**Background**

A switchgear works builds low-voltage air circuit breakers. It needs the pole assembly: the complete current path of one phase, with its moving contacts and current sensing. Three or four stand side by side in a breaker, and worn ones are replaced whole. The breaker supplies frame, drive, latch, trip unit and arc chute.

**Goals**

- Carry 2,000 A at 690 V, 50 Hz, and break 50 kA to IEC 60947-2.
- Lose at most 150 W at 2,000 A.
- Open at least 20 mm at the contact tips.
- Give the trip unit 1 A at 2,000 A.
- Rest open when uncoupled from the drive.
- Works cost: 450 euros at most, at 1,500 poles a year.

**Constraints**

- Insulation for 1,000 V and 8 kV impulse: 8 mm clearance, 14 mm creepage. The sides that face the next pole must be dead.
- At most 165 mm wide, 290 mm long, 205 mm high when uncoupled, and 12 kg.
- Two terminals for 100 mm wide busbars, one above the other, ends flush, 70 mm clear between them. Each has three M12 holes at 25 mm pitch, 16 mm from the end.
- Insulated 16 mm tie rods pass 43 and 94 mm behind the terminal ends, 35 and 103 mm above the lower terminal's top face. The chute's 16 mm pegs sit 238 mm behind and 4 mm below.
- The drive's crank ends in a fork, 9 mm clear, for an 8 mm pin. It stands up to 3 mm off the pole's middle and pushes with 650 N over 55 mm at most.
- Indoor switchboard, open gear.
- The works has no heavy blanking press, and assembles poles by hand at a bench.

---

**Holding contacts shut at 105 kA with 650 N**

A 50 kA fault peaks at about 2.1 times that, 105 kA. Current squeezing through a contact spot pushes the contact open. If six main contacts share the peak, each carries 17.5 kA and is repelled by about 10⁻⁷ × 17,500² × 3 = 92 N, taking 3 for the logarithm of the constriction. I want the springs alone to beat that, and the crank has only 650 N to squeeze them.

I consider a double-break bridge, which needs no flexible conductor. But it has two rows of contacts, and twice the contact moment worked out below would ask about 800 N of the crank, even on the longest lever its stroke allows. So I take one break: fingers on a pivoted carrier, fixed contacts on the lower terminal. Current could reach the fingers through a sliding joint at the pivot, but that adds a second pressed joint with the same repulsion. Braids avoid it.

Fewer, thicker fingers also lose. With three mains each tip is repelled by about 370 N and needs 450 N for the same margin, which asks about 730 N of the crank on that longest lever. I use six mains and two arcing fingers, all of 6 mm copper at 9 mm pitch.

Each finger rocks on a common spindle against its own spring of 1.5 mm wire, 8 mm outside, 13 active coils, about 14 N/mm. Fitted 5.5 mm short of free length, it starts at 77 N. Closing rocks a main finger 8 degrees and raises this to about 118 N; with levers of 21 and 22 mm, the tip gets 113 N. The longer arcing fingers give about 65 N each.

About the carrier's pivot, the mains press at 74 mm and the arcing tips at 98 mm: 6 × 113 × 0.074 + 2 × 65 × 0.098 = 63 N m. Return springs add about 2 N m. At 650 N the crank needs a lever of at least 100 mm; its 55 mm stroke allows 158 mm for a 20 degree swing. I set the link pin 133.5 mm out, which takes 490 N and 47 mm.

The arcing tips sit 46 mm from the spindle, the mains 22 mm. The mains are therefore about 5 mm open when the arcing tips part. Arcing tips and their fixed contact are tungsten-copper. The mains are silver-nickel tips on silver-tin oxide, which resists welding. The arcing contact is brazed to a 5 mm copper runner that leads the arc into the chute; two screws release it when burnt.

**Copper and heat**

The terminals are 100 x 15 mm copper bar: 1.3 A/mm² in the full section and 1.5 at the 6.6 mm bolt holes. Bar of 10 mm would run at 2.3 there and leave only 10 mm of thread for the M6 screws. Bar of 20 mm adds 1.5 kg and uses up the mass limit. Eight bought braids of 120 mm² carry 2.1 A/mm² and loop over the top with slack for the stroke.

**A frame to take the fault and stay dead outside**

The terminals repel each other by 2 × 10⁻⁷ × 105,000² / 0.085 = 26 N per mm of length. With the bends of the loop included I design for 3.6 kN on the upper terminal, 6.6 kN on the lower and 3.2 kN on the spindle.

Two 12 mm cheeks of BMC, a glass-filled polyester moulding compound, form the sides. Pivots and the rocker's axle end in blind seats. The cheeks are closed beside the upper terminal too: an 18 x 11 mm window there would bare live copper to the next pole, 24 mm in from the outside. Without windows the terminal may run a little warmer. The upper cross rod's screws do come through, so their heads are sunk and covered with resin. Steel beams under and over the lower terminal would make their end screws live too; GPO-3 laminate beams, 25 x 20 mm, don't. A moulded spacer with brass inserts joins the terminals at the front and takes a tie rod. Behind it, a 16 x 10 mm steel bridge ties the upper terminal to the cheeks. If it takes 2 kN, 1 kN at 30 mm from each seat gives 180 MPa at its screw holes.

The carrier is welded from 3 mm steel plates on a stepped crossbar and brace, whose shoulders place each plate. Brace and spindle are austenitic stainless, so no iron ring closes round the fingers' current. The link to the crank is BMC, with 10 mm of solid moulding between its pin hole and the insert for the link end. It floats 4 mm each way to meet the crank. Standing upright when uncoupled it would reach 208 mm, so it leans over the upper cross rod with a toe on the crossbar.

**Opening without a drive**

The two return springs give 4.8 N/mm each. Hooked straight to the carrier's lift pin, they would stretch 34 mm on closing and bring the crank force to about 730 N. I put a rocker between. Open, the springs pull 37 N together at 25 mm from the rocker's axle; its tail lifts the carrier's rollers with 40 N, 51 mm from the pivot, or 2.0 N m. Closed, the pull is about 130 N, but the rollers have run out along the tail and the moment is only 2.3 N m.

**A current sensor inside the length**

A transformer round the lower terminal uses the bar as its single turn; two coils of 1,000 turns in series give 1 A. Mounted ahead of the pole, its 45.5 mm would make the length 302 mm, so the cheeks are stepped back to let it in. Coils on the core's side limbs would make it 171 mm wide. I put them above and below the bar, cast in one resin block with no seam between bar and core.

**Making 1,500 a year**

Cheeks, spacer and link are compression-moulded with at least 1 degree of draft. Milling the cheeks from laminate would save moulds, but I allow an hour a pair, some 60 euros of the 450. With no blanking press, fingers, carrier plates and runner are laser-cut, each in one thickness. Terminals are sawn from stock bar, drilled and milled, then silvered after brazing. Pins, rods and bushes are turned. Contacts are pressed and sintered as plain prisms. Sheet thickness varies by lot, so the nine bronze rings beside the fingers are parted to suit: 2.9 mm for 6.0 mm sheet, which leaves 0.9 mm of end play. Braids, fasteners, clips, guide pins and the trip plug are bought.

**Order of assembly**

1. Braze the contacts; weld the braids to fingers and shoes, and braze the shoes to the upper terminal.
2. Weld the carrier, then fit fingers, rings, spindle, spring bar, springs and guide pins. Screw on the bridge.
3. Slide the cast transformer over the lower terminal; add spacer, beams and runner.
4. Lower in the carrier and bolt down the upper terminal.
5. Fit rocker, rollers, cross rods and anchor plates. Close the cheeks and seal the rod screws.
6. Hook in the return springs, pin the link and set the overtravel.

**Check against the brief**

- Size and mass: met, at 148 x 256 x 182 mm and 10.5 kg against 165 x 290 x 205 mm and 12 kg.
- Tip gap: met, about 23 mm against 20.
- Crank: met, 490 N and 47 mm of the 650 N and 55 mm allowed.
- Terminals, tie rods, chute pegs and fork: met, with 70 mm between the terminals, an 8 mm eye for the 9 mm fork and 4 mm of float against 3; the rod and peg holes are 16.5 mm.
- 2,000 A and 150 W: to be tested. I estimate 30 micro-ohms, so 2,000² × 30 × 10⁻⁶ = 120 W.
- Trip signal: the ratio is met; accuracy is to be tested. Safe unplugging is missed. The plug must never be pulled under load, as the open secondary would rise to a dangerous voltage. Before release it must give way to a connector whose half on the pole shorts the secondary before the contacts part, and which may need more room. Its type, its place in the pole and the trip unit's matching half have still to be worked out, for up to 25 A in the secondary at 50 kA. The model still has the plain plug.
- Resting open: 2.0 N m against an estimated 1.1 N m of carrier weight. The braids' stiffness is to be tested.
- Insulation and dead sides: to be tested, and missed at the rod screws, at the cheeks' edges and ahead of them. Only 2.25 mm of resin covers each rod screw's head, and its seam with the cheek is 5 mm long against 14 of creepage, so the rod needs insulating ends. The carrier's live arms reach past the cheeks' sloping rear edge, by up to 34 mm open and 19 mm closed, 14.5 mm in from the outside; the live anchor plates stand 9 mm above the cheeks. Before release the cheeks must grow to cover both, clear of the breaker's drive, and the link must then be pinned before they close. The model still has the smaller cheeks. Ahead of them the terminals' live edges are bare too, 24 mm in; barriers must be added there, or asked of the buyer for the breaker.
- 50 kA: to be tested. The two arcing tips can't hold the full peak alone, and will arc as the mains part: at 52.5 kA each is repelled by about 830 N against its 65 N. Their fingers need a current loop that presses them shut. The sharing among the mains and the strength of beams and cheek seats have to be worked out.
- Cost: not costed; parts and bench time have to be priced against the 450 euros. Moulded cheeks, laser-cut plates and stock bar serve it.

Two more weak spots stay open. The arcing fingers' springs work at about 990 MPa when closed, close to hot copper, and may relax; they need a heat-resistant spring steel, with its loss of force worked out. The rings tie each pole to one lot of finger sheet, so fingers and rings must be issued as matched sets.

design.py (build123d, millimetres) builds the pieces and their assembly, and ends with product, the parts list, where each made piece names the folder of its shop programs. Part 1 of 2:

FILE: design.py
"""One pole of a 2000 A, 690 V air circuit breaker, contacts open."""
from math import asin, atan2, ceil, cos, degrees, dist, hypot, pi, radians, sin, tan

from build123d import *


# Places are (y, z) and sizes named _X count from the middle plane, unless a comment says otherwise.
DRAFT = 1
M4_CLEAR, M5_CLEAR, M5_SINK, M6_CLEAR, M6_BORE = 4.5, 5.5, 11.3, 6.6, 13
PIN_HOLE, PIN_D, PIN_CHAMFER = 8, 7.9, 0.5
CLIP_GROOVE, CLIP_D, CLIP_T, GROOVE_W, CLIP_LAND = 6, 12, 0.7, 0.8, 2  # DIN 6799
END_PLAY, BRAZE_PLAY = 0.3, 0.2
PLATE_T = 3
PITCH, RUN_OUT = {5: 0.8, 6: 1}, 2

# Terminals: three M12 busbar holes to ISO 273 in each palm
BAR_W, BAR_T, BAR_EDGE = 100, 15, 1
UPPER_Z, UPPER_L = 120, 113
LOWER_Z = 35
LOWER_L = 215
PALM_HOLE, PALM_PITCH, PALM_Y, PALM_SINK = 13, 25, 16, 14
BOLT_X, BOLT_Y, SCREW_Y = 33.5, 45, 97
BRIDGE_W, BRIDGE_T = 16, 10
THICK_WASHER_T, WASHER_T, CHEEK_WASHER_T, CORE_WASHER_T = 3, 1.6, 1, 0.8

# Cheeks: the front holes take the breaker's insulated 16 mm tie rod, the rear ones the pegs of its arc chute.
# Pivots and the rocker's axle end in blind seats and the rod screws are sealed over, so that the outer faces are dead.
CHEEK_X, CHEEK_T, CHEEK_TOP, CHEEK_FRONT, CHEEK_STEP, CHEEK_BACK = 62, 12, 168, 77, 95, 256
CHEEK = [(CHEEK_STEP, 17, 1), (CHEEK_BACK, 0, 1), (CHEEK_BACK, 58, 25), (184, CHEEK_TOP, 10),
         (CHEEK_FRONT, CHEEK_TOP, 16), (CHEEK_FRONT, 110, 1), (CHEEK_STEP, 95, 1)]
TIE_HOLE, TIE_HOLES = 16.5, [(94, 153), (238, 46)]
POCKET_DEPTH, POCKET_R, BOSS_D = 6, 2, 18
POCKETS = [[(108, 147), (154, 119), (167, 147), (167, 163), (108, 163)], [(110, 98), (148, 114), (110, 138)],
           [(120, 95), (132, 76), (147, 106)], [(162, 115), (226, 72), (239, 72), (191, 147), (177, 147)],
           [(140, 75), (230, 58), (156, 110)], [(143, 28), (218, 22), (218, 54), (143, 67)]]
SEAT_DEPTH, SEAT_PLAY, SCREW_CORE, HEAD_BORE, HEAD_DEPTH = 3, 0.6, 6, 11, 6

# Insulating spacer and beams
SPACER_W, SPACER_T, SPACER_BOSS_Y, SPACER_BOSS_D = 86, 20, 43, 27  # the boss clears an M12 socket on the palms
CORING, CORING_PITCH, CORING_DEPTH = (14, 9), 18, 23
INSERT_D, INSERT_L, INSERT_THREAD, INSERT_WAIST, INSERT_WAIST_W = 10, 22, 16, 8.5, 3
BEAM_W, BEAM_H, BEAM_FLOOR, END_THREAD = 25, 20, 8, 14
BEAMS = [(132, LOWER_Z + BAR_T + BEAM_H / 2), (202, LOWER_Z - BEAM_H / 2)]

# Carrier: its places count from the pivot, along the arm and across it
PIVOT, STROKE, OVERRUN = (109, 87), 20, 1.2  # open at STROKE, closed at 0; the end stop lies OVERRUN beyond
BUSH_HOLE, BUSH_L, BUSH_PLAY, BUSH_FLANGE, PIVOT_HEAD_D, PIVOT_HEAD_T = 11, 8, 0.1, 15, 12, 2
ARM_X, CAGE_X, LUG_X = 56.5, 37.5, 13
CARRIER_L, ARM_TOP, ARM_FOOT, LUG_TOP, LUG_FOOT, LUG_CREST = 142, 8, -10, 20.5, -12, 128
CROSSBAR_BACK, CROSSBAR_W, CROSSBAR_T, SHOULDER = (136.5, -2), 17, 8, 1
BRACE_TOP, BRACE_T, BRACE_H, WEB = (26, 16), 6, 17, 3.5
LINK_PIN_AT = (133.5, 12.5)
LIFT_PIN_AT, SPINDLE_AT, LOBE = (103, 0), (52, -20), 9
SPRING_BAR_AT, SPRING_BAR_W, SPRING_BAR_T, REBATE = (73, 19), 12, 10, 1.5
HEEL = [(5, 4), (7.5, 0), (15, 0)]  # from the middle of the front beam's top face, at the end stop
RING_D, RING_PLAY, ROLLER_L = 12, 0.1, 8

# Fingers: their places count from the spindle, and they rock on it as the pole closes.
# The mains' tails are longer than their noses, so that a fault current presses their tips shut.
FINGERS, FINGER_T, FINGER_PITCH = 8, 6, 9
RING_T = FINGER_PITCH - FINGER_T - RING_PLAY  # parted to suit each lot of finger sheet as measured, so that the pack keeps its end play
SPINDLE_D = 7.8  # the fingers run hot and dry on it, and their tips bed flat
FINGER_FRONT, BRAID_SEAT, FINGER_TOP, MAIN_HORN, ARCING_HORN = -10, 30, 40, 10, 15
ARCING_FINGERS = (3, 4)  # the long middle pair makes first and breaks last, with the mains 5 open
MAIN_REACH, MAIN_ROCK, ARCING_REACH, ARCING_ROCK = 22, 8, 46, 14
TIP_L, TIP_T, TIP_CROWN = 10, 3, 0.6
MAIN_CONTACT_L, ARCING_CONTACT_L, CONTACT_W, CONTACT_T, CONTACT_R, CONTACT_SEAT = 29, 20, 10, 4, 3.5, 1
# Closed, the springs give 113 N on a main tip and 65 N on an arcing tip
SPRING_D, SPRING_WIRE, SPRING_COILS, SPRING_L, SPRING_FREE, GUIDE_D, GUIDE_L = 8, 1.5, 13, 32, 37.5, 4, 32  # drawn as tubes
RUNNER_W, RUNNER_T, RUNNER_FRONT, RUNNER_KNEE, RUNNER_HORN = 58, 5, 8, 14, 25  # front and knee count from the arcing contact, the horn from the knee
RUNNER_ANGLE, RUNNER_R, RUNNER_SCREW_X = 45, 5, 18

# Braids: two to a shoe, spread out over the crown
SHOE_W, SHOE_D, SHOE_WALL, SHOE_PITCH = 22, 18, 2, 24.5
BRAID_LOOP, CROWN_PITCH, CROWN_AT = [(118.5, 148), (130, 160), (142, 149)], 15.3, 0.35
WEAVE_ROWS, WEAVE_STRANDS, WEAVE_DEPTH, BRAID_GAP = 30, 10, 0.7, 0.2

# Cross rods, anchor plates and the rocker that lifts the carrier open
ROD_AT, ROD_D, SLEEVE_D, SLEEVE_BORE = (179, 156), 8, 9.5, 5.2
AXLE_SLEEVE_L, CAP_HEAD, BUTTON_HEAD = 11.5, (8.5, 5), (9.5, 2.75)  # M5 heads to ISO 4762 and ISO 7380
ANCHOR_X, ANCHOR_AT = 45, (175.5, 171.5)
ANCHOR_PLATE = [(169, 177, 5), (169, 128, 5), (201, 128, 5), (180, 177, 5)]
ROCKER_ON_CARRIER, TUBE_D, TUBE_SPIGOT, TUBE_BORE = (91, 20), 12, 10.8, 8.2
ROCKER_X, ROCKER_TILT, ROCKER_POST, ROCKER_TAIL, ROCKER_SWING = 41.5, -40, (1, 25.5), 61, 26
POST_D, POST_NECK, POST_NECK_W, POST_STUD, POST_END_X, RETURN_X = 8, 5, 2, 9, 29, 35
RETURN_D, RETURN_WIRE, RETURN_COILS, RETURN_FREE, HOOK_L = 12, 1.6, 12, 36, 8

# Insulating link: lengths count from its pin; the 8 mm end pin takes the pole shaft's crank
LINK_W, LINK_H, LINK_L, COLLAR_W, COLLAR_H, COLLAR_L = 18, 19, 36, 21, 24, 6
EYE_W, EYE_H, EYE_L, EYE_FROM, EYE_PIN, EYE_STUD = 8, 15, 18, 46, 10, 22
SETTING = 2  # turns of the link end, each way, that set the overtravel
LINK_SHIFT = -3  # it floats along its pin to meet the crank
LINK_LEAN, TOE_W, TOE_REACH = 150.5, 7, 16  # uncoupled, its toe rests on the crossbar and its eye passes over the cross rod

# Current transformer: its window is 1 over the 100 x 15 bar, and its foot is screwed up against the bar
CORE_W, CORE_H, CORE_T, CORE_LIMB, CORE_Y, WINDOW_PLAY = 142, 68, 19, 17, 79.5, 1
STRIP_W, STRIP_T = 16, 1.5
LAMINATION, CORE_LAP, COIL_L, COIL_W, COIL_R = 0.5, 7, 107, 45.5, 4
FOOT_W, FOOT_T, FOOT_SCREW_X, FOOT_SCREW_Y, FOOT_END = 60, 10, 18, 112, 122
FORMER_PLAY, FORMER_WALL, FLANGE_T, WINDING_L, WINDING_BUILD = 0.4, 1, 1.5, 100, 5
TURNS, WINDING_WIRE = 1000, 0.6  # seven layers; two coils in series give 2000 / 1 A
LEAD_X, LEAD_D, LEAD_TIE, LEAD_TIE_HOLE = 44, 5, (136, 20), 5
PLUG_AT, PLUG_W, PLUG_L, PLUG_PITCH, PLUG_NOSE = (56.5, 156, 15), 9.6, 11, 4.2, 9  # Mini-Fit 2 x 2


def turned(point, angle, origin=(0, 0)):
    """A point of a frame that stands at origin, turned by angle; a corner radius goes with it."""
    c, s = cos(radians(angle)), sin(radians(angle))
    return (origin[0] + point[0] * c - point[1] * s, origin[1] + point[0] * s + point[1] * c, *point[2:])


def less(a, b):
    return (a[0] - b[0], a[1] - b[1])


def on_carrier(point):
    return turned(point, STROKE, PIVOT)


SIDES = (-1, 1)
UP = (Align.CENTER, Align.CENTER, Align.MIN)
DOWN = (Align.CENTER, Align.CENTER, Align.MAX)
LOWER_TOP, UPPER_TOP = LOWER_Z + BAR_T, UPPER_Z + BAR_T
SPAN = 2 * (CHEEK_X + SEAT_DEPTH)
BRIDGE_L = SPAN - 2 * SEAT_PLAY
SPACER_H = UPPER_Z - LOWER_TOP
CARRIER_W = 2 * (ARM_X + PLATE_T)
EAR_FRONT, EAR_BACK = (BRACE_TOP[0] + s * (BRACE_T / 2 + WEB) for s in SIDES)
EAR_FOOT, EAR_TOP = BRACE_TOP[1] - BRACE_H + SHOULDER - WEB, BRACE_TOP[1] + WEB
CROSSBAR_EDGE = less((CROSSBAR_BACK[0], CROSSBAR_BACK[1] + CROSSBAR_T / 2), LINK_PIN_AT)
SPRING_BAR_L, REBATE_X = 2 * (CAGE_X + PLATE_T), CAGE_X - END_PLAY
BUSH_FLANGE_T = CHEEK_X - CARRIER_W / 2 - END_PLAY
PIVOT_L = CHEEK_X + BUSH_L - ARM_X
SLEEVE_L = SPAN / 2 - ANCHOR_X - PLATE_T
TUBE_L = 2 * (ANCHOR_X - END_PLAY)
FINGER_XS = [(k - (FINGERS - 1) / 2) * FINGER_PITCH for k in range(FINGERS)]
MAIN_FINGERS = [k for k in range(FINGERS) if k not in ARCING_FINGERS]
MAIN_X, MAIN_Y, ARCING_Y = FINGER_XS[-2], *(PIVOT[0] + SPINDLE_AT[0] + reach for reach in (MAIN_REACH, ARCING_REACH))
MAIN_SOLE, ARCING_SOLE = (LOWER_TOP + seat + CONTACT_T + TIP_T - PIVOT[1] - SPINDLE_AT[1] for seat in (-CONTACT_SEAT, RUNNER_T))
CONTACT_POCKET = (MAIN_CONTACT_L + BRAZE_PLAY, CONTACT_W + BRAZE_PLAY, CONTACT_R)
SHOE_XS = [(k - 1.5) * SHOE_PITCH for k in range(FINGERS // 2)]
BRAID_W, BRAID_T = SHOE_W / 2 - SHOE_WALL, SHOE_D - 2 * SHOE_WALL
SPINDLE, LIFT_PIN, LINK_PIN, ROCKER = map(on_carrier, (SPINDLE_AT, LIFT_PIN_AT, LINK_PIN_AT, ROCKER_ON_CARRIER))
SPRING_FOOT = (SPRING_BAR_AT[0], SPRING_BAR_AT[1] - SPRING_BAR_T / 2 - SPRING_L)
ROCKER_PIN = turned(ROCKER_POST, ROCKER_TILT, ROCKER)
HOOK_REACH = (POST_NECK + RETURN_WIRE) / 2
RETURN_L = dist(ANCHOR_AT, ROCKER_PIN) + 2 * HOOK_REACH
BAR_THREADS = [(FOOT_SCREW_X, FOOT_SCREW_Y), *[(BOLT_X, y) for y, _ in BEAMS]]  # (x, y) of the M6 pairs in the lower terminal
FORMER = (CORE_T + FORMER_PLAY + 2 * FORMER_WALL, CORE_LIMB + FORMER_PLAY + 2 * FORMER_WALL)
WINDING = (FORMER[0] + 2 * WINDING_BUILD, FORMER[1] + 2 * WINDING_BUILD)
LIMB_X, LIMB_Z, CORE_Z = (CORE_W - CORE_LIMB) / 2, (CORE_H - CORE_LIMB) / 2, LOWER_Z + (BAR_T + WINDOW_PLAY) / 2
LINK_GRIP, SPINDLE_GRIP, EYE_GRIP = LUG_X + PLATE_T + END_PLAY, CAGE_X + PLATE_T + END_PLAY, 8.5
LIFT_GRIP = SPINDLE_GRIP + ROLLER_L + END_PLAY


def outline(corners):
    """A face from corners (u, v, radius)."""
    with BuildSketch() as sketch:
        Polygon(*[corner[:2] for corner in corners], align=None)
        for u, v, radius in corners:
            if radius:
                fillet(sketch.vertices().sort_by_distance((u, v, 0))[0], radius)
    return sketch.sketch


def plate(corners, holes, slots=(), thickness=PLATE_T):
    """A flat piece across x, with holes (place, diameter) and slots for bars (place, length, height)."""
    with BuildPart() as part:
        with BuildSketch(Plane.YZ):
            add(outline(corners))
            for place, diameter in holes:
                with Locations(place):
                    Circle(diameter / 2, mode=Mode.SUBTRACT)
            for place, length, height in slots:
                with Locations(place):
                    Rectangle(length + BRAZE_PLAY, height + BRAZE_PLAY, mode=Mode.SUBTRACT)
        extrude(amount=thickness)
    return part.part


def ring(outside, bore, length):
    with BuildPart() as part:
        Cylinder(outside / 2, length, align=UP)
        Hole(bore / 2)
    return part.part


def tapped(d, depth):
    """A blind metric thread with the tap drill's run-out."""
    with BuildPart() as part:
        Cylinder(d / 2, depth, align=DOWN)
        Cylinder((d - PITCH[d]) / 2, depth + RUN_OUT * PITCH[d], align=DOWN)
    return part.part


def terminal(length, holes):
    """A bar with its palm, and pairs of holes (x, y, diameter)."""
    with BuildPart() as part:
        with BuildSketch(Plane.XZ):
            RectangleRounded(BAR_W, BAR_T, BAR_EDGE, align=(Align.CENTER, Align.MIN))
        extrude(amount=-length)
        for x, y, diameter in holes:
            with Locations((-x, y), (x, y)):
                Hole(diameter / 2)
        with Locations((0, PALM_Y, BAR_T)), GridLocations(PALM_PITCH, 0, 3, 1):
            CounterSinkHole(PALM_HOLE / 2, PALM_SINK / 2, counter_sink_angle=90)
    return part.part


def make_upper_terminal():
    return terminal(UPPER_L, [(BOLT_X, y, M6_CLEAR) for y in (BOLT_Y, SCREW_Y)])


def make_lower_terminal():
    with BuildPart() as part:
        add(terminal(LOWER_L, [(BOLT_X, BOLT_Y, M6_CLEAR), (RUNNER_SCREW_X, ARCING_Y, 5), *[(*place, 6) for place in BAR_THREADS]]))
        with BuildSketch(Plane.XY.offset(BAR_T)), Locations((-MAIN_X, MAIN_Y), (MAIN_X, MAIN_Y)):
            RectangleRounded(*CONTACT_POCKET)
        extrude(amount=-CONTACT_SEAT, mode=Mode.SUBTRACT)
    return part.part


def make_bridge():
    with BuildPart() as part:
        Box(BRIDGE_L, BRIDGE_W, BRIDGE_T, align=DOWN)
        with GridLocations(2 * BOLT_X, 0, 2, 1):
            Hole(6 / 2)
    return part.part


def cheek_seats():
    """The seats of bridge, beams, cross rods and bush in a cheek's inner face"""
    with BuildPart() as part:
        with BuildSketch(Plane.YZ):
            with Locations(*BEAMS):
                Rectangle(BEAM_W + SEAT_PLAY, BEAM_H + SEAT_PLAY)
            with Locations((SCREW_Y, UPPER_Z - BRIDGE_T / 2)):
                Rectangle(BRIDGE_W + SEAT_PLAY, BRIDGE_T + SEAT_PLAY)
            for place, diameter in ((ROD_AT, SLEEVE_D), (ROCKER, CAP_HEAD[0])):
                with Locations(place):
                    Circle((diameter + SEAT_PLAY) / 2)
        extrude(amount=SEAT_DEPTH, taper=DRAFT)
        with BuildSketch(Plane.YZ.offset(BUSH_L + SEAT_PLAY)), Locations(PIVOT):
            Circle(BUSH_HOLE / 2)
        extrude(amount=-BUSH_L - SEAT_PLAY, taper=-DRAFT)
    return part.part


def make_right_cheek():
    screws = [*BEAMS, ROD_AT]
    outside = Plane.YZ.offset(CHEEK_T)
    with BuildPart() as part:
        with BuildSketch(Plane.YZ):
            add(outline(CHEEK))
        extrude(amount=CHEEK_T, taper=DRAFT)
        fillet(part.faces().sort_by(Axis.X)[-1].edges(), 0.6)
        with BuildSketch(outside):
            for corners in POCKETS:
                add(outline([(*corner, POCKET_R) for corner in corners]))
        extrude(amount=-POCKET_DEPTH, taper=2 * DRAFT, mode=Mode.SUBTRACT)
        with Locations(Plane.YZ), Locations(BEAMS[1]):
            Cone(BOSS_D / 2 + 0.5, BOSS_D / 2, CHEEK_T, align=UP)
        with BuildSketch(Plane.YZ):
            with Locations(*TIE_HOLES):
                Circle(TIE_HOLE / 2)
            with Locations(LEAD_TIE):
                Circle(LEAD_TIE_HOLE / 2)
        extrude(amount=CHEEK_T, taper=-DRAFT, mode=Mode.SUBTRACT)
        with BuildSketch(outside), Locations(*screws):
            Circle(SCREW_CORE / 2)
        extrude(amount=-CHEEK_T, taper=DRAFT, mode=Mode.SUBTRACT)
        add(cheek_seats(), mode=Mode.SUBTRACT)
        with BuildSketch(outside), Locations(*screws):
            Circle(HEAD_BORE / 2)
        extrude(amount=-HEAD_DEPTH, taper=DRAFT, mode=Mode.SUBTRACT)
    return part.part


def make_left_cheek():
    return mirror(make_right_cheek(), Plane.YZ)


def make_screw_seal():
    """Resin that fills the well over a rod screw's live head"""
    depth = HEAD_DEPTH - CHEEK_WASHER_T
    with BuildPart() as part:
        with BuildSketch(Plane.XY.offset(depth)):
            Circle(HEAD_BORE / 2)
        extrude(amount=-depth, taper=DRAFT)
        add(round_head(*BUTTON_HEAD, "button"), mode=Mode.SUBTRACT)
    return part.part


def spacer_inserts():
    return [along((s * BOLT_X, 0, up * SPACER_H / 2), (0, 0, up)) for up in SIDES for s in SIDES]


def spacer_bore(side):
    """Half of the hole for the breaker's second tie rod"""
    with BuildPart() as part:
        with BuildSketch(Plane.YZ), Locations((SPACER_BOSS_Y - BOLT_Y, 0)):
            Circle(TIE_HOLE / 2)
        extrude(amount=side * SPACER_W, taper=-DRAFT)
    return part.part


def make_spacer():
    lean = SPACER_H / 2 * tan(radians(DRAFT))

    def drafted(half):
        return [(half, 0), (half - lean, SPACER_H / 2), (lean - half, SPACER_H / 2), (-half, 0), (lean - half, -SPACER_H / 2), (half - lean, -SPACER_H / 2)]

    with BuildPart() as part:
        with BuildSketch(Plane.YZ):
            Polygon(*drafted(SPACER_T / 2), align=None)
            with Locations((SPACER_BOSS_Y - BOLT_Y, 0)):
                Circle(SPACER_BOSS_D / 2)
        extrude(amount=SPACER_W, both=True)
        with BuildSketch(Plane.XZ):
            Polygon(*drafted(SPACER_W / 2), align=None)
        extrude(amount=SPACER_W, both=True, mode=Mode.INTERSECT)
        for s in SIDES:
            add(spacer_bore(s), mode=Mode.SUBTRACT)
            with BuildSketch(Plane.XY.offset(s * SPACER_H / 2)), GridLocations(CORING_PITCH, 0, 3, 1):
                RectangleRounded(*CORING, POCKET_R)
            extrude(amount=-s * CORING_DEPTH, taper=DRAFT, mode=Mode.SUBTRACT)
        with Locations(*spacer_inserts()):
            add(insert_body(), mode=Mode.SUBTRACT)
    return part.part


def insert_body():
    with BuildPart() as part:
        Cylinder(INSERT_D / 2, INSERT_L, align=DOWN)
        with Locations((0, 0, -(INSERT_L + INSERT_WAIST_W) / 2)):
            add(ring(INSERT_D + 1, INSERT_WAIST, INSERT_WAIST_W), mode=Mode.SUBTRACT)
    return part.part


def make_insert():
    with BuildPart() as part:
        add(insert_body())
        add(tapped(6, INSERT_THREAD), mode=Mode.SUBTRACT)
    return part.part


def make_beam():
    """The heads of its live screws are sunk, away from the carrier"""
    with BuildPart() as part:
        Box(SPAN, BEAM_W, BEAM_H)
        with Locations((0, 0, BEAM_H / 2)), GridLocations(2 * BOLT_X, 0, 2, 1):
            CounterBoreHole(M6_CLEAR / 2, M6_BORE / 2, BEAM_H - BEAM_FLOOR)
        with Locations(*outward(SPAN / 2, (0, 0))):
            add(tapped(5, END_THREAD), mode=Mode.SUBTRACT)
    return part.part


def make_bush():
    with BuildPart() as part:
        Cylinder(BUSH_FLANGE / 2, BUSH_FLANGE_T, align=DOWN)
        Cylinder((BUSH_HOLE - BUSH_PLAY) / 2, BUSH_L, align=UP)
        chamfer(part.edges().sort_by(Axis.Z)[-1], PIN_CHAMFER)
        Hole(PIN_HOLE / 2)
    return part.part


def make_main_contact(length=MAIN_CONTACT_L):
    with BuildPart() as part:
        with BuildSketch():
            RectangleRounded(length, CONTACT_W, CONTACT_R)
        extrude(amount=CONTACT_T)
        chamfer(part.edges().group_by(Axis.Z)[-1], 0.5)
    return part.part


def make_arcing_contact():
    return make_main_contact(ARCING_CONTACT_L)


def make_runner():
    """Carries the arcing contact, is renewed with it, and leads the arc into the breaker's chute"""
    knee = (RUNNER_KNEE, 0)
    outside = (RUNNER_KNEE + RUNNER_T * tan(radians(RUNNER_ANGLE / 2)), RUNNER_T, RUNNER_R + RUNNER_T)
    end = [turned((RUNNER_HORN, v, 0), -RUNNER_ANGLE, knee) for v in (0, RUNNER_T)]
    with BuildPart() as part:
        with BuildSketch(Plane.YZ):
            add(outline([(-RUNNER_FRONT, 0, 0), (*knee, RUNNER_R), *end, outside, (-RUNNER_FRONT, RUNNER_T, 0)]))
        extrude(amount=RUNNER_W / 2, both=True)
        with Locations((0, 0, RUNNER_T)), GridLocations(2 * RUNNER_SCREW_X, 0, 2, 1):
            CounterSinkHole(M5_CLEAR / 2, M5_SINK / 2, counter_sink_angle=90)
    return part.part


def crossbar_slot(steps):
    width = CROSSBAR_W - steps * SHOULDER
    return less(CROSSBAR_BACK, (width / 2, 0)), width, CROSSBAR_T


def brace_slot(steps):
    height = BRACE_H - steps * SHOULDER
    return less(BRACE_TOP, (0, height / 2)), BRACE_T, height


def make_arm():
    """Its heel meets the front beam only beyond the closed position and its setting, and keeps 14 of creepage to the beam's end screw."""
    u, v = SPINDLE_AT
    middle, top = less((BEAMS[0][0], LOWER_TOP + BEAM_H), PIVOT)
    heel = [turned((middle + reach, top + rise, 3), OVERRUN) for reach, rise in HEEL]
    corners = [(-LOBE, LOBE, 8), (-LOBE, -LOBE, 8), *heel, (u - LOBE, v - LOBE, 8),
               (u + LOBE, v - LOBE, 8), (u + 32, ARM_FOOT, 10), (CARRIER_L, ARM_FOOT, 5), (CARRIER_L, ARM_TOP, 5),
               (u, ARM_TOP, 10), (EAR_BACK, EAR_TOP, 4), (EAR_FRONT, EAR_TOP, 4)]
    return plate(corners, [(place, PIN_HOLE) for place in ((0, 0), SPINDLE_AT, LIFT_PIN_AT)], [crossbar_slot(3), brace_slot(2)])


LUG_END = [(CARRIER_L, LUG_FOOT, 1.5), (CARRIER_L, LUG_TOP, 1.5), (LUG_CREST, LUG_TOP, 8)]
LUG_HOLES = [(LINK_PIN_AT, PIN_HOLE), (LIFT_PIN_AT, PIN_HOLE)]


def make_lug():
    nose = LIFT_PIN_AT[0] - LOBE
    return plate([*LUG_END, (nose, 5, 6), (nose, -LOBE, 6)], LUG_HOLES, [crossbar_slot(1)])


def make_cage_plate():
    """An outer lug that runs on to hold spindle and spring bar; its saddle stops on the rocker tube."""
    u, v = SPINDLE_AT
    saddle, window = ROCKER_ON_CARRIER[1] - TUBE_D / 2, less(SPRING_BAR_AT, (0, REBATE + BRAZE_PLAY / 2))
    front, back = (SPRING_BAR_AT[0] + s * (SPRING_BAR_W / 2 + WEB) for s in SIDES)
    top = SPRING_BAR_AT[1] + SPRING_BAR_T / 2 + WEB
    corners = [*LUG_END, (LUG_CREST - 14, saddle, 8), (back, saddle, 1.5), (back, top, 3), (front, top, 3), (EAR_FRONT, EAR_TOP, 4),
               (EAR_FRONT, EAR_FOOT, 4), (EAR_BACK, EAR_FOOT, 4), (u - LOBE, v - LOBE, 8), (u + LOBE, v - LOBE, 8), (back, LUG_FOOT, 10)]
    return plate(corners, [*LUG_HOLES, (SPINDLE_AT, PIN_HOLE)], [crossbar_slot(2), brace_slot(1), (window, SPRING_BAR_W, SPRING_BAR_T)])


def stepped_bar(width, thickness, shoulders):
    """One edge is straight; the other steps down at each shoulder, which sets the place of a plate."""
    with BuildPart() as part:
        with BuildSketch():
            for steps, x in enumerate((*shoulders, CARRIER_W / 2)):
                Rectangle(2 * x, width - steps * SHOULDER, align=(Align.CENTER, Align.MAX))
        extrude(amount=thickness / 2, both=True)
    return part.part


def make_crossbar():
    return stepped_bar(CROSSBAR_W, CROSSBAR_T, (LUG_X, CAGE_X, ARM_X))


def make_brace():
    """Leads the fault force from the cage plates to the arms"""
    return stepped_bar(BRACE_H, BRACE_T, (CAGE_X, ARM_X))


def make_pivot_pin():
    with BuildPart() as part:
        Cylinder(PIVOT_HEAD_D / 2, PIVOT_HEAD_T, align=DOWN)
        Cylinder(PIN_D / 2, PIVOT_L, align=UP)
        chamfer(part.edges().sort_by(Axis.Z)[-1], PIN_CHAMFER)
    return part.part


def grooved_pin(grip, length=None, d=PIN_D):
    """A pin about its middle, with a clip groove beyond grip on each side."""
    with BuildPart() as part:
        Cylinder(d / 2, length or 2 * (grip + GROOVE_W + CLIP_LAND))
        chamfer(part.edges().filter_by(GeomType.CIRCLE), PIN_CHAMFER)
        with Locations((0, 0, grip), (0, 0, -grip - GROOVE_W)):
            add(ring(CLIP_D, CLIP_GROOVE, GROOVE_W), mode=Mode.SUBTRACT)
    return part.part


def make_spindle():
    return grooved_pin(SPINDLE_GRIP, CARRIER_W, SPINDLE_D)


def make_lift_pin():
    return grooved_pin(LIFT_GRIP, CARRIER_W)


def make_link_pin():
    return grooved_pin(LINK_GRIP)


def make_end_pin():
    """Its clips leave room for the crank's fork on both sides of the eye."""
    return grooved_pin(EYE_GRIP)


def make_ring():
    return ring(RING_D, PIN_HOLE, RING_T)


def make_roller():
    return ring(RING_D, PIN_HOLE, ROLLER_L)


def make_spring_bar():
    """Slid through the cage plates' windows; the springs then lift it, and its rebates lock it between the plates."""
    with BuildPart() as part:
        Box(2 * REBATE_X, SPRING_BAR_W, SPRING_BAR_T)
        with Locations((0, 0, -REBATE / 2)):
            Box(SPRING_BAR_L, SPRING_BAR_W, SPRING_BAR_T - REBATE)
        with GridLocations(FINGER_PITCH, 0, FINGERS, 1):
            Hole(GUIDE_D / 2)
    return part.part


def finger_plate(nose, rock):
    """The tail carries the braid in a rebate and rests on the spring bar; the nose is given as it lies when closed."""
    seat, floor = less(SPRING_FOOT, SPINDLE_AT)
    stop, rebate = seat - SPRING_BAR_W / 2, FINGER_FRONT + BRAID_T
    sole = [(-4, MAIN_SOLE, 8), (MAIN_REACH + TIP_L / 2 + 3, MAIN_SOLE, 3)]
    corners = [(FINGER_FRONT, -4, 8), *[turned(corner, -rock) for corner in (*sole, *nose)], (seat + SPRING_D / 2 + 2, floor, 2), (stop, floor, 1.5),
               (stop, FINGER_TOP, 2), (rebate, FINGER_TOP, 2), (rebate, BRAID_SEAT, 0), (FINGER_FRONT, BRAID_SEAT, 1)]
    return plate(corners, [((0, 0), PIN_HOLE)], thickness=FINGER_T)


def make_main_finger():
    return finger_plate([(MAIN_REACH + MAIN_HORN, MAIN_SOLE + MAIN_HORN, 3)], MAIN_ROCK)


def make_arcing_finger():
    """Its sole steps up over the runner, and its horn takes the arc's upper root."""
    return finger_plate([(ARCING_REACH - TIP_L, ARCING_SOLE, 3), (ARCING_REACH + TIP_L / 2 + 3, ARCING_SOLE, 3),
                         (ARCING_REACH + ARCING_HORN, ARCING_SOLE + ARCING_HORN, 3)], ARCING_ROCK)


def make_tip():
    """A crowned contact tip; main and arcing tips differ in their metal"""
    with BuildPart() as part:
        with BuildSketch(Plane.YZ):
            with BuildLine():
                back = Polyline((TIP_L / 2, TIP_CROWN - TIP_T), (TIP_L / 2, 0), (-TIP_L / 2, 0), (-TIP_L / 2, TIP_CROWN - TIP_T))
                ThreePointArc(back @ 1, (0, -TIP_T), back @ 0)
            make_face()
        extrude(amount=FINGER_T)
    return part.part


def make_shoe():
    with BuildPart() as part:
        with BuildSketch():
            RectangleRounded(SHOE_W, SHOE_D, SHOE_WALL)
            Rectangle(2 * BRAID_W, BRAID_T, mode=Mode.SUBTRACT)
        extrude(amount=BAR_T)
    return part.part


def make_braid(k):
    """The woven loop from a shoe to finger k, with both ends pressed solid."""
    shoe_y, seat_u = UPPER_L + SHOE_D / 2, FINGER_FRONT + BRAID_T / 2
    path = Edge.make_spline([(0, *place) for place in ((shoe_y, UPPER_TOP), *BRAID_LOOP, turned((seat_u, FINGER_TOP), STROKE, SPINDLE))],
                            tangents=[(0, 0, 1), (0, *turned((0, -1), STROKE))])
    shoe_x, crown_x = SHOE_XS[k // 2] + SIDES[k % 2] * BRAID_W / 2, FINGER_XS[k] * CROWN_PITCH / FINGER_PITCH
    sections = []
    for row in range(WEAVE_ROWS + 1):
        t = row / WEAVE_ROWS
        end_x, end_w, reach = (shoe_x, BRAID_W, t / CROWN_AT) if t < CROWN_AT else (FINGER_XS[k], BRAID_W - 2 * BRAID_GAP, (1 - t) / (1 - CROWN_AT))
        spread, loose = sin(reach * pi / 2) ** 2 * (row > 1), min(1, row / 2, (WEAVE_ROWS - row) / 2)
        x, half = end_x + (crown_x - end_x) * spread, (end_w + (CROWN_PITCH - end_w) * spread) / 2 - BRAID_GAP * (loose > 0)
        across = [2 * strand / WEAVE_STRANDS - 1 for strand in range(WEAVE_STRANDS + 1)]
        face = [(a * (half - loose / 2), BRAID_T / 2 - loose * (2 * a ** 4 + WEAVE_DEPTH * ((row + strand) % 2))) for strand, a in enumerate(across)]
        back = [(half, 0), (half - loose, loose - BRAID_T / 2), (loose - half, loose - BRAID_T / 2), (-half, 0)]
        out = Vector(1, 0, 0).cross(path % t)
        sections.append(Wire.make_polygon([path @ t + Vector(x + u, 0, 0) + out * v for u, v in (*face, *back)]))
    ends = sections[0].translate((0, 0, -BAR_T)), sections[-1].translate((path % 1) * (FINGER_TOP - BRAID_SEAT))
    with BuildPart() as part:
        loft([Face(wire) for wire in (ends[0], *sections, ends[1])], ruled=True, clean=False)
    return part.part


def make_cross_rod():
    with BuildPart() as part:
        Cylinder(ROD_D / 2, 2 * ANCHOR_X)
        with Locations(*[along((0, 0, s * ANCHOR_X), (0, 0, s)) for s in SIDES]):
            add(tapped(5, END_THREAD), mode=Mode.SUBTRACT)
    return part.part


def make_sleeve(length=SLEEVE_L):
    return ring(SLEEVE_D, SLEEVE_BORE, length)


def make_anchor_plate():
    return plate(ANCHOR_PLATE, [(place, M5_CLEAR) for place in (ANCHOR_AT, ROD_AT, ROCKER)])


def make_rocker_tube():
    with BuildPart() as part:
        Cylinder(TUBE_D / 2, 2 * ROCKER_X)
        Cylinder(TUBE_SPIGOT / 2, TUBE_L)
        Hole(TUBE_BORE / 2)
    return part.part


def make_rocker_plate():
    """A bell crank: the spring pulls its head, and its tail lifts the carrier's roller"""
    cam = turned(less(LIFT_PIN, ROCKER), -ROCKER_TILT)[1] - RING_D / 2
    u, v = ROCKER_POST
    corners = [(-12, -8, 10), (8, cam - 11, 10), (ROCKER_TAIL, cam - 6, 2), (ROCKER_TAIL, cam, 2), (13, cam, 3), (u + 5, v + 6, 5), (u - 5, v + 6, 5)]
    return plate(corners, [((0, 0), TUBE_SPIGOT + BRAZE_PLAY), (ROCKER_POST, M5_CLEAR)])


def spring_post(shoulder_x):
    """An M5 stud with a neck for the spring's hook."""
    with BuildPart() as part:
        Cylinder(POST_D / 2, shoulder_x - POST_END_X, align=DOWN)
        Cylinder(5 / 2, POST_STUD, align=UP)
        chamfer(part.edges().sort_by(Axis.Z)[-1], PIN_CHAMFER)
        with Locations((0, 0, RETURN_X - shoulder_x - POST_NECK_W / 2)):
            add(ring(POST_D + 1, POST_NECK, POST_NECK_W), mode=Mode.SUBTRACT)
    return part.part


def make_anchor_post():
    return spring_post(ANCHOR_X)


def make_rocker_post():
    return spring_post(ROCKER_X)


def make_return_spring():
    """A hook at each end, and the coils as a plain tube"""
    radius = (RETURN_D - RETURN_WIRE) / 2
    with BuildPart() as part:
        with Locations((0, 0, RETURN_L / 2)):
            Cylinder(RETURN_D / 2, RETURN_L - 2 * HOOK_L)
            Hole(radius - RETURN_WIRE / 2)
        with BuildSketch(Plane.XZ), Locations((0, RETURN_L / 2)):
            SlotOverall(RETURN_L, RETURN_D - 0.2, rotation=90)
            SlotOverall(RETURN_L - RETURN_WIRE, RETURN_D - 2 * RETURN_WIRE + 0.2, rotation=90, mode=Mode.SUBTRACT)
        extrude(amount=RETURN_WIRE / 2, both=True)
    return part.part


def make_link(bored=True):
    neck = LINK_L - COLLAR_L
    flare = 2 * neck * tan(radians(DRAFT))
    crossbar = Plane.XY.rotated((90 + STROKE - LINK_LEAN, 0, 0)).offset(CROSSBAR_EDGE[1])
    with BuildPart() as part:
        with BuildSketch(Plane.XY.offset(neck)):
            Rectangle(LINK_W + flare, LINK_H + flare)
        extrude(amount=-neck - LINK_H / 2, taper=DRAFT)
        fillet(part.edges().group_by(Axis.Z)[0].filter_by(Axis.X), LINK_H / 2 - 0.5)
        fillet([edge for edge in part.edges() if abs(edge.center().X) > 1 and edge.center().Z < neck - 1], 1.5)
        with BuildSketch(Plane.XY.offset(neck)):
            Rectangle(TOE_W, TOE_REACH, align=(Align.CENTER, Align.MAX))
        extrude(amount=-neck - LINK_H / 4, taper=DRAFT)
        split(bisect_by=crossbar)
        with BuildSketch(Plane.XY.offset(neck)):
            RectangleRounded(COLLAR_W, COLLAR_H, 2.5)
        extrude(amount=COLLAR_L, taper=DRAFT)
        fillet(part.edges().group_by(Axis.Z)[-1], 1)
        with Locations((0, 0, LINK_L)):
            add(insert_body(), mode=Mode.SUBTRACT)
        if bored:
            with Locations(Plane.YZ):
                Hole(PIN_HOLE / 2)
    return part.part


def make_link_end():
    """Its M6 stud sets the overtravel."""
    with BuildPart() as part:
        Box(EYE_W, EYE_H, EYE_L, align=UP)
        Cylinder(6 / 2, EYE_STUD, align=DOWN)
        chamfer(part.edges().sort_by(Axis.Z)[0], PIN_CHAMFER)
        with Locations(along((0, 0, EYE_PIN), (1, 0, 0))):
            Hole(PIN_HOLE / 2)
    return part.part


def core_ring():
    with BuildPart() as part:
        with BuildSketch(Plane.XZ):
            Rectangle(CORE_W, CORE_H)
            Rectangle(CORE_W - 2 * CORE_LIMB, CORE_H - 2 * CORE_LIMB, mode=Mode.SUBTRACT)
            with GridLocations(2 * LIMB_X, 2 * LIMB_Z, 2, 2):
                Circle(M4_CLEAR / 2, mode=Mode.SUBTRACT)
        extrude(amount=CORE_T / 2, both=True)
    return part.part


def make_core():
    with BuildPart() as part:
        add(core_ring())
        add(make_yoke(play=0), mode=Mode.SUBTRACT)
    return part.part


def make_yoke(play=LAMINATION):
    """Its outer packets lap the core's middle one at both corners, and the screws pass through all three"""
    with BuildPart() as part:
        add(core_ring())
        with Locations((LIMB_X, 0, 0)):
            Box(CORE_LIMB, CORE_T, CORE_H, mode=Mode.INTERSECT)
        with Locations(*[(LIMB_X, play / 2, s * LIMB_Z) for s in SIDES]):
            Box(CORE_LIMB, CORE_LAP + play, CORE_LIMB + play, mode=Mode.SUBTRACT)
    return part.part


def make_clamp_strip():
    with BuildPart() as part:
        Box(STRIP_W, CORE_H, STRIP_T, align=UP)
        with GridLocations(0, 2 * LIMB_Z, 1, 2):
            Hole(M4_CLEAR / 2)
    return part.part


def coil_layer(size, radius, length):
    with BuildPart() as part:
        with BuildSketch(Plane.YZ):
            RectangleRounded(*size, radius)
        extrude(amount=length / 2, both=True)
    return part.part


def make_former():
    with BuildPart() as part:
        add(coil_layer(FORMER, FORMER_WALL, COIL_L))
        Box(COIL_L, CORE_T + FORMER_PLAY, CORE_LIMB + FORMER_PLAY, mode=Mode.SUBTRACT)
    return part.part


def make_winding():
    with BuildPart() as part:
        add(coil_layer(WINDING, FORMER_WALL + WINDING_BUILD, WINDING_L))
        add(coil_layer(FORMER, FORMER_WALL, COIL_L), mode=Mode.SUBTRACT)
    return part.part


def make_coil_flange():
    with BuildPart() as part:
        with BuildSketch(Plane.YZ):
            RectangleRounded(*WINDING, FORMER_WALL + WINDING_BUILD)
            RectangleRounded(*FORMER, FORMER_WALL, mode=Mode.SUBTRACT)
        extrude(amount=FLANGE_T)
    return part.part


COILS = [Pos(0, 0, -s * LIMB_Z) for s in SIDES]
COIL_FLANGES = [coil * Pos(x, 0, 0) for coil in COILS for x in (-WINDING_L / 2 - FLANGE_T, WINDING_L / 2)]


def make_coil_casting():
    """One block of resin round both windings and their sleeved leads, with no seam between bar and core"""
    with BuildPart() as part:
        add(coil_layer((COIL_W, 2 * CORE_Z), COIL_R, COIL_L))
        Box(BAR_W + WINDOW_PLAY, COIL_W, BAR_T + WINDOW_PLAY, mode=Mode.SUBTRACT)
        with BuildSketch(Plane.XY.offset(LOWER_Z - CORE_Z)):
            RectangleRounded(FOOT_W, FOOT_END - CORE_Y, COIL_R, align=(Align.CENTER, Align.MIN))
            with Locations((0, FOOT_SCREW_Y - CORE_Y)), GridLocations(2 * FOOT_SCREW_X, 0, 2, 1):
                Circle(M6_CLEAR / 2, mode=Mode.SUBTRACT)
        extrude(amount=-FOOT_T)
        fillet(part.edges().filter_by(Axis.X).sort_by_distance((0, COIL_W / 2, LOWER_Z - CORE_Z - FOOT_T))[0], POCKET_R)
        with Locations(*COILS):
            add(coil_layer(FORMER, FORMER_WALL, COIL_L), mode=Mode.SUBTRACT)
            add(coil_layer(WINDING, FORMER_WALL + WINDING_BUILD, WINDING_L + 2 * FLANGE_T), mode=Mode.SUBTRACT)
            with Locations(along((LEAD_X, 0, 0), (0, 1, 0))):
                Cylinder(LEAD_D / 2, COIL_W / 2, align=UP, mode=Mode.SUBTRACT)
    return part.part


def make_plug():
    with BuildPart() as part:
        Box(PLUG_W, PLUG_W, PLUG_L, align=UP)
        with Locations((0, 0, PLUG_L)), GridLocations(PLUG_PITCH, PLUG_PITCH, 2, 2):
            Box(PLUG_PITCH - 0.6, PLUG_PITCH - 0.6, PLUG_NOSE, align=UP)
    return part.part


def make_nut(d, flats, height):
    with BuildPart() as part:
        Cylinder(flats / 2 / cos(pi / 6), height, align=UP)
        chamfer(part.edges().filter_by(GeomType.CIRCLE), flats / 15)
        with BuildSketch():
            RegularPolygon(flats / 2, 6, major_radius=False)
        extrude(amount=height, mode=Mode.INTERSECT)
        if d:
            Hole(d / 2)
    return part.part


def round_head(head_d, head_h, drive):
    with BuildPart() as part:
        Cylinder(head_d / 2, head_h, align=UP)
        fillet(part.edges().sort_by(Axis.Z)[-1], head_h * {"socket": 0.1, "button": 0.85}.get(drive, 0.5))
    return part.part


def make_screw(d, length, head_d, head_h, drive):
    with BuildPart() as part:
        if drive in ("hexagon", "slot"):
            add(make_nut(0, head_d, head_h))
        elif drive == "sunk":
            Cone(d / 2, head_d / 2, head_h, align=DOWN)
        else:
            add(round_head(head_d, head_h, drive))
        Cylinder(d / 2, length, align=DOWN)
        if drive != "hexagon":
            with BuildSketch(Plane.XY.offset(0 if drive == "sunk" else head_h)):
                if drive == "slot":
                    Rectangle(2 * head_d, d / 4)
                elif drive == "cross":
                    Rectangle(d, d / 4)
                    Rectangle(d / 4, d)
                else:
                    RegularPolygon(d * (0.4 if drive == "socket" else 1 / 3), 6, major_radius=False)
            extrude(amount=-head_h / 2, mode=Mode.SUBTRACT)
    return part.part


def make_clip():
    with BuildPart() as part:
        add(ring(CLIP_D, CLIP_GROOVE, CLIP_T))
        Box(CLIP_D, CLIP_GROOVE - 0.8, CLIP_T, align=(Align.MIN, Align.CENTER, Align.MIN), mode=Mode.SUBTRACT)
    return part.part


def make_guide_pin():
    with BuildPart() as part:
        Cylinder(GUIDE_D / 2, GUIDE_L, align=UP)
    return part.part


def along(point, way):
    """The place at point whose z points that way."""
    return Plane(point, x_dir=(0, 0, -1) if Vector(way).X else (1, 0, 0), z_dir=way).location


def outward(x, *places):
    """A left and a right place for each (y, z), with z pointing away from the middle."""
    return [along((s * x, *place), (s, 0, 0)) for place in places for s in SIDES]


if __name__ == "__main__":
    X, Y, Z = Vector(1, 0, 0), Vector(0, 1, 0), Vector(0, 0, 1)
    across = Rot(0, 90, 0)
    carrier = Pos(0, *PIVOT) * Rot(STROKE, 0, 0)
    rocker = Pos(0, *ROCKER) * Rot(ROCKER_TILT, 0, 0)
    link = Pos(LINK_SHIFT, *LINK_PIN) * Rot(LINK_LEAN - 90, 0, 0)
    mains, arcing = ([carrier * Pos(FINGER_XS[k] - FINGER_T / 2, *SPINDLE_AT) for k in kind] for kind in (MAIN_FINGERS, ARCING_FINGERS))
    pull = Vector(0, *less(ROCKER_PIN, ANCHOR_AT)).normalized()
    hooks = [Vector(s * RETURN_X, *ANCHOR_AT) - pull * HOOK_REACH for s in SIDES]
    transformer, runner = Pos(0, CORE_Y, CORE_Z), Pos(0, ARCING_Y, LOWER_TOP)
    core_backs = [transformer * along((s * LIMB_X, CORE_T / 2, -down * LIMB_Z), Y) for s in SIDES for down in SIDES]
    beams = [along((0, *place), Z * up) for place, up in zip(BEAMS, (1, -1))]
    spacer = Pos(0, BOLT_Y, LOWER_TOP + SPACER_H / 2)
    palms = [along((s * BOLT_X, BOLT_Y, z), (0, 0, up)) for z, up in ((LOWER_Z, -1), (UPPER_TOP, 1)) for s in SIDES]
    bolts = [place * Pos(0, 0, THICK_WASHER_T) for place in palms]
    sockets = [beam * Pos(s * BOLT_X, 0, BEAM_FLOOR - BEAM_H / 2) for beam in beams for s in SIDES]
    sockets += [along((s * FOOT_SCREW_X, FOOT_SCREW_Y, LOWER_Z - FOOT_T), -Z) for s in SIDES]
    head_x, core_front = CHEEK_X + CHEEK_T - HEAD_DEPTH + CHEEK_WASHER_T, CORE_Y - CORE_T / 2
    clips = [*[place * Rot(0, 0, 180) for place in outward(SPINDLE_GRIP, SPINDLE) + outward(LIFT_GRIP, LIFT_PIN)], *outward(LINK_GRIP, LINK_PIN),
             *[link * Pos(-LINK_SHIFT, 0, 0) * place for place in outward(EYE_GRIP, (0, EYE_FROM + EYE_PIN))]]

    def copies(piece, places):
        return [place * piece for place in places]

    def plates(frame, x):
        return [frame * Pos(-x - PLATE_T, 0, 0), frame * Pos(x, 0, 0)]

    assembly = Compound(children=[
        Pos(0, 0, LOWER_Z) * make_lower_terminal(),  # Lower terminal-1
        Pos(0, 0, UPPER_Z) * make_upper_terminal(),  # Upper terminal-1
        Pos(-CHEEK_X, 0, 0) * make_left_cheek(),  # Left cheek-1
        Pos(CHEEK_X, 0, 0) * make_right_cheek(),  # Right cheek-1
        Pos(0, SCREW_Y, UPPER_Z) * make_bridge(),  # Bridge-1
        spacer * make_spacer(),  # Spacer-1
        *copies(make_insert(), [*[spacer * place for place in spacer_inserts()], link * Pos(0, 0, LINK_L)]),  # Insert
        *copies(make_beam(), beams),  # Beam
        *copies(make_bush(), outward(CHEEK_X, PIVOT)),  # Bush
        *copies(make_main_contact(), [Pos(s * MAIN_X, MAIN_Y, LOWER_TOP - CONTACT_SEAT) for s in SIDES]),  # Main contact
        runner * Pos(0, 0, RUNNER_T) * make_arcing_contact(),  # Arcing contact-1
        runner * make_runner(),  # Arc runner-1
        *copies(make_arm(), plates(carrier, ARM_X)),  # Arm
        plates(carrier, CAGE_X)[0] * make_cage_plate(),  # Left cage plate-1
        plates(carrier, CAGE_X)[1] * make_cage_plate(),  # Right cage plate-1
        *copies(make_lug(), plates(carrier, LUG_X)),  # Lug
        carrier * Pos(0, *CROSSBAR_BACK) * make_crossbar(),  # Crossbar-1
        carrier * Pos(0, *BRACE_TOP) * Rot(90, 0, 0) * make_brace(),  # Brace-1
        *copies(make_pivot_pin(), outward(ARM_X, PIVOT)),  # Pivot pin
        Pos(0, *SPINDLE) * across * make_spindle(),  # Spindle-1
        Pos(0, *LIFT_PIN) * across * make_lift_pin(),  # Lift pin-1
        Pos(0, *LINK_PIN) * across * make_link_pin(),  # Link pin-1
        *copies(make_ring(), [Pos((k - FINGERS / 2) * FINGER_PITCH - RING_T / 2, *SPINDLE) * across for k in range(FINGERS + 1)]),  # Spacer ring
        *copies(make_roller(), outward(SPINDLE_GRIP, LIFT_PIN)),  # Roller
        carrier * Pos(0, *SPRING_BAR_AT) * make_spring_bar(),  # Spring bar-1
        *copies(make_guide_pin(), [carrier * Pos(x, *SPRING_BAR_AT) * Pos(0, 0, SPRING_BAR_T / 2 - GUIDE_L) for x in FINGER_XS]),  # Guide pin
        *copies(make_main_finger(), mains),  # Main finger
        *copies(make_arcing_finger(), arcing),  # Arcing finger
        *copies(make_tip(), [place * Rot(-MAIN_ROCK, 0, 0) * Pos(0, MAIN_REACH, MAIN_SOLE) for place in mains]),  # Main tip
        *copies(make_tip(), [place * Rot(-ARCING_ROCK, 0, 0) * Pos(0, ARCING_REACH, ARCING_SOLE) for place in arcing]),  # Arcing tip
        *copies(ring(SPRING_D, SPRING_D - 2 * SPRING_WIRE, SPRING_L), [carrier * Pos(x, *SPRING_FOOT) for x in FINGER_XS]),  # Contact spring
        *copies(make_shoe(), [Pos(x, UPPER_L + SHOE_D / 2, UPPER_Z) for x in SHOE_XS]),  # Shoe
        Pos() * make_braid(0),  # Braid A-1
        Pos() * make_braid(1),  # Braid B-1
        Pos() * make_braid(2),  # Braid C-1
        Pos() * make_braid(3),  # Braid D-1
        Pos() * make_braid(4),  # Braid E-1
        Pos() * make_braid(5),  # Braid F-1
        Pos() * make_braid(6),  # Braid G-1
        Pos() * make_braid(7),  # Braid H-1
        *copies(make_cross_rod(), [Pos(0, *place) * across for place in (ROD_AT, ROCKER)]),  # Cross rod
        *copies(make_sleeve(), outward(ANCHOR_X + PLATE_T, ROD_AT)),  # Brass sleeve
        *copies(make_sleeve(AXLE_SLEEVE_L), outward(ANCHOR_X + PLATE_T, ROCKER)),  # Steel sleeve
        *copies(make_anchor_plate(), plates(Pos(), ANCHOR_X)),  # Anchor plate
        *copies(make_anchor_post(), outward(ANCHOR_X, ANCHOR_AT)),  # Anchor post
        Pos(0, *ROCKER) * across * make_rocker_tube(),  # Rocker tube-1
        *copies(make_rocker_plate(), plates(rocker, ROCKER_X)),  # Rocker plate
        *copies(make_rocker_post(), outward(ROCKER_X, ROCKER_PIN)),  # Rocker post
        *copies(make_return_spring(), [along(hook, pull) * Rot(0, 0, 90) for hook in hooks]),  # Return spring
        link * make_link(),  # Link-1
        link * Pos(0, 0, EYE_FROM) * make_link_end(),  # Link end-1
        link * Pos(-LINK_SHIFT, 0, EYE_FROM + EYE_PIN) * across * make_end_pin(),  # End pin-1
        transformer * make_core(),  # Core-1
        transformer * make_yoke(),  # Yoke-1
        *copies(make_former(), [transformer * place for place in COILS]),  # Former
        *copies(make_coil_flange(), [transformer * place for place in COIL_FLANGES]),  # Coil flange
        *copies(make_winding(), [transformer * place for place in COILS]),  # Winding
        transformer * make_coil_casting(),  # Coil casting-1
        *copies(make_clamp_strip(), [along((s * LIMB_X, core_front, CORE_Z), (0, -1, 0)) for s in SIDES]),  # Clamp strip
        *copies(make_screw(4, 25, 8, 3.1, "cross"), [along(place.position - Y * (CORE_T + STRIP_T), -Y) for place in core_backs]),  # Core screw
        *copies(ring(9, 4.3, CORE_WASHER_T), core_backs[:3]),  # Core washer
        *copies(make_nut(4, 7, 3.2), [place * Pos(0, 0, CORE_WASHER_T) for place in core_backs]),  # Core nut
        along(PLUG_AT, Y) * make_plug(),  # Trip plug-1
        *copies(ring(16, 6.4, THICK_WASHER_T), palms),  # Thick washer
        *copies(ring(12, 6.4, WASHER_T), bolts + sockets),  # Washer
        *copies(ring(9.9, 6.1, WASHER_T), [place * Pos(0, 0, WASHER_T) for place in bolts + sockets]),  # Lock washer
        *copies(make_screw(6, 35, 10, 4, "hexagon"), [place * Pos(0, 0, 2 * WASHER_T) * Rot(0, 0, 30) for place in bolts]),  # Terminal bolt
        *copies(make_screw(6, 25, 10, 6, "socket"), [place * Pos(0, 0, 2 * WASHER_T) for place in sockets]),  # Socket screw
        *copies(make_screw(6, 25, 10, 4, "slot"), [Pos(s * BOLT_X, SCREW_Y, UPPER_TOP) * Rot(0, 0, angle) for s, angle in zip(SIDES, (90, -25))]),  # Slotted screw
        *copies(ring(10, 5.3, CHEEK_WASHER_T), outward(head_x - CHEEK_WASHER_T, *BEAMS, ROD_AT)),  # Cheek washer
        *copies(make_screw(5, 35, *BUTTON_HEAD, "button"), outward(head_x, ROD_AT)),  # Rod screw
        *copies(make_screw_seal(), outward(head_x, ROD_AT)),  # Screw seal
        *copies(make_screw(5, 25, *CAP_HEAD, "socket"), outward(ANCHOR_X + PLATE_T + AXLE_SLEEVE_L, ROCKER)),  # Axle screw
        *copies(make_screw(5, 16, *CAP_HEAD, "socket"), outward(head_x, *BEAMS)),  # Cap screw
        *copies(make_screw(5, 16, 11.2, 3.1, "sunk"), [runner * Pos(s * RUNNER_SCREW_X, 0, RUNNER_T) for s in SIDES]),  # Runner screw
        *copies(make_nut(5, 8, 4.7), [*outward(ANCHOR_X + PLATE_T, ANCHOR_AT), *outward(ROCKER_X + PLATE_T, ROCKER_PIN)]),  # Post nut
        link * Pos(0, 0, LINK_L) * make_nut(6, 10, 5.2),  # Lock nut-1
        *copies(make_clip(), clips),  # Clip
    ])

    def made(name, material, finish, folder=None, **more):
        return {name: {"folder": folder or name.lower().replace(" ", "_"), "material": material, "finish": finish, **more}}

    def m6(male, length):
        return [{"male": male, "d": 6, "pitch": 1, "from": [0, 0, 0], "to": [0, 0, -length]}]

    def named(piece, *numbers):
        return [f"{piece}-{n}" for n in numbers or [1]]

    def put(names, way, travel=40):
        return {"put": names, "from": way, "travel": travel}

    def from_sides(piece, *left, travel=40):
        """Odd copies come from the left, and the even ones after them from the right."""
        return [put(named(piece, *[n + k for n in left or [1]]), X * s, travel) for k, s in enumerate(SIDES)]

    def group(name, first, *steps):
        return {"group": name, "steps": [{"put": first}, *steps]}

    def bolted(way, screw, *numbers):
        washers = [n + len(bolts) * (screw == "Socket screw") for n in numbers]
        return [*[put(named(piece, *washers), way) for piece in ("Washer", "Lock washer")], put(named(screw, *numbers), way)]

    def joint(name, on, at, span, axis=-X, **more):
        return {"name": name, "type": "hinge", "on": on, "moves": name, "at": at, "axis": axis, "range": span, **more}

    def leads(n):
        """Start and finish of a winding, soldered to their leads and taped down before casting."""
        return {"on": f"Winding-{n}", "by": "lead", "at": (transformer * COILS[n - 1] * Pos(LEAD_X, WINDING[0] / 2, 0)).position, "out": Y, "row": Z, "pitch": 2}

    STEEL, TURNED, BRASS, COPPER = "structural steel S355", "free-cutting steel 11SMnPb30", "brass C360", "copper ETP"
    ZINC, YELLOW, BLACK = "zinc steel", "#b9aa7e zinc steel", "blackened steel"
    each = range(1, FINGERS + 1)
    kinds = {k + 1: (kind, n) for kind, row in (("Main", MAIN_FINGERS), ("Arcing", ARCING_FINGERS)) for n, k in enumerate(row, 1)}
    finger, tip = ({k: f"{kind} {piece}-{n}" for k, (kind, n) in kinds.items()} for piece in ("finger", "tip"))
    contacts = ["Main contact-1", "Arcing contact-1", "Main contact-2"]
    rock_limit = {kind: ceil(rock + OVERRUN * (1 + SPINDLE_AT[0] / reach))
                  for kind, rock, reach in (("Main", MAIN_ROCK, MAIN_REACH), ("Arcing", ARCING_ROCK, ARCING_REACH))}
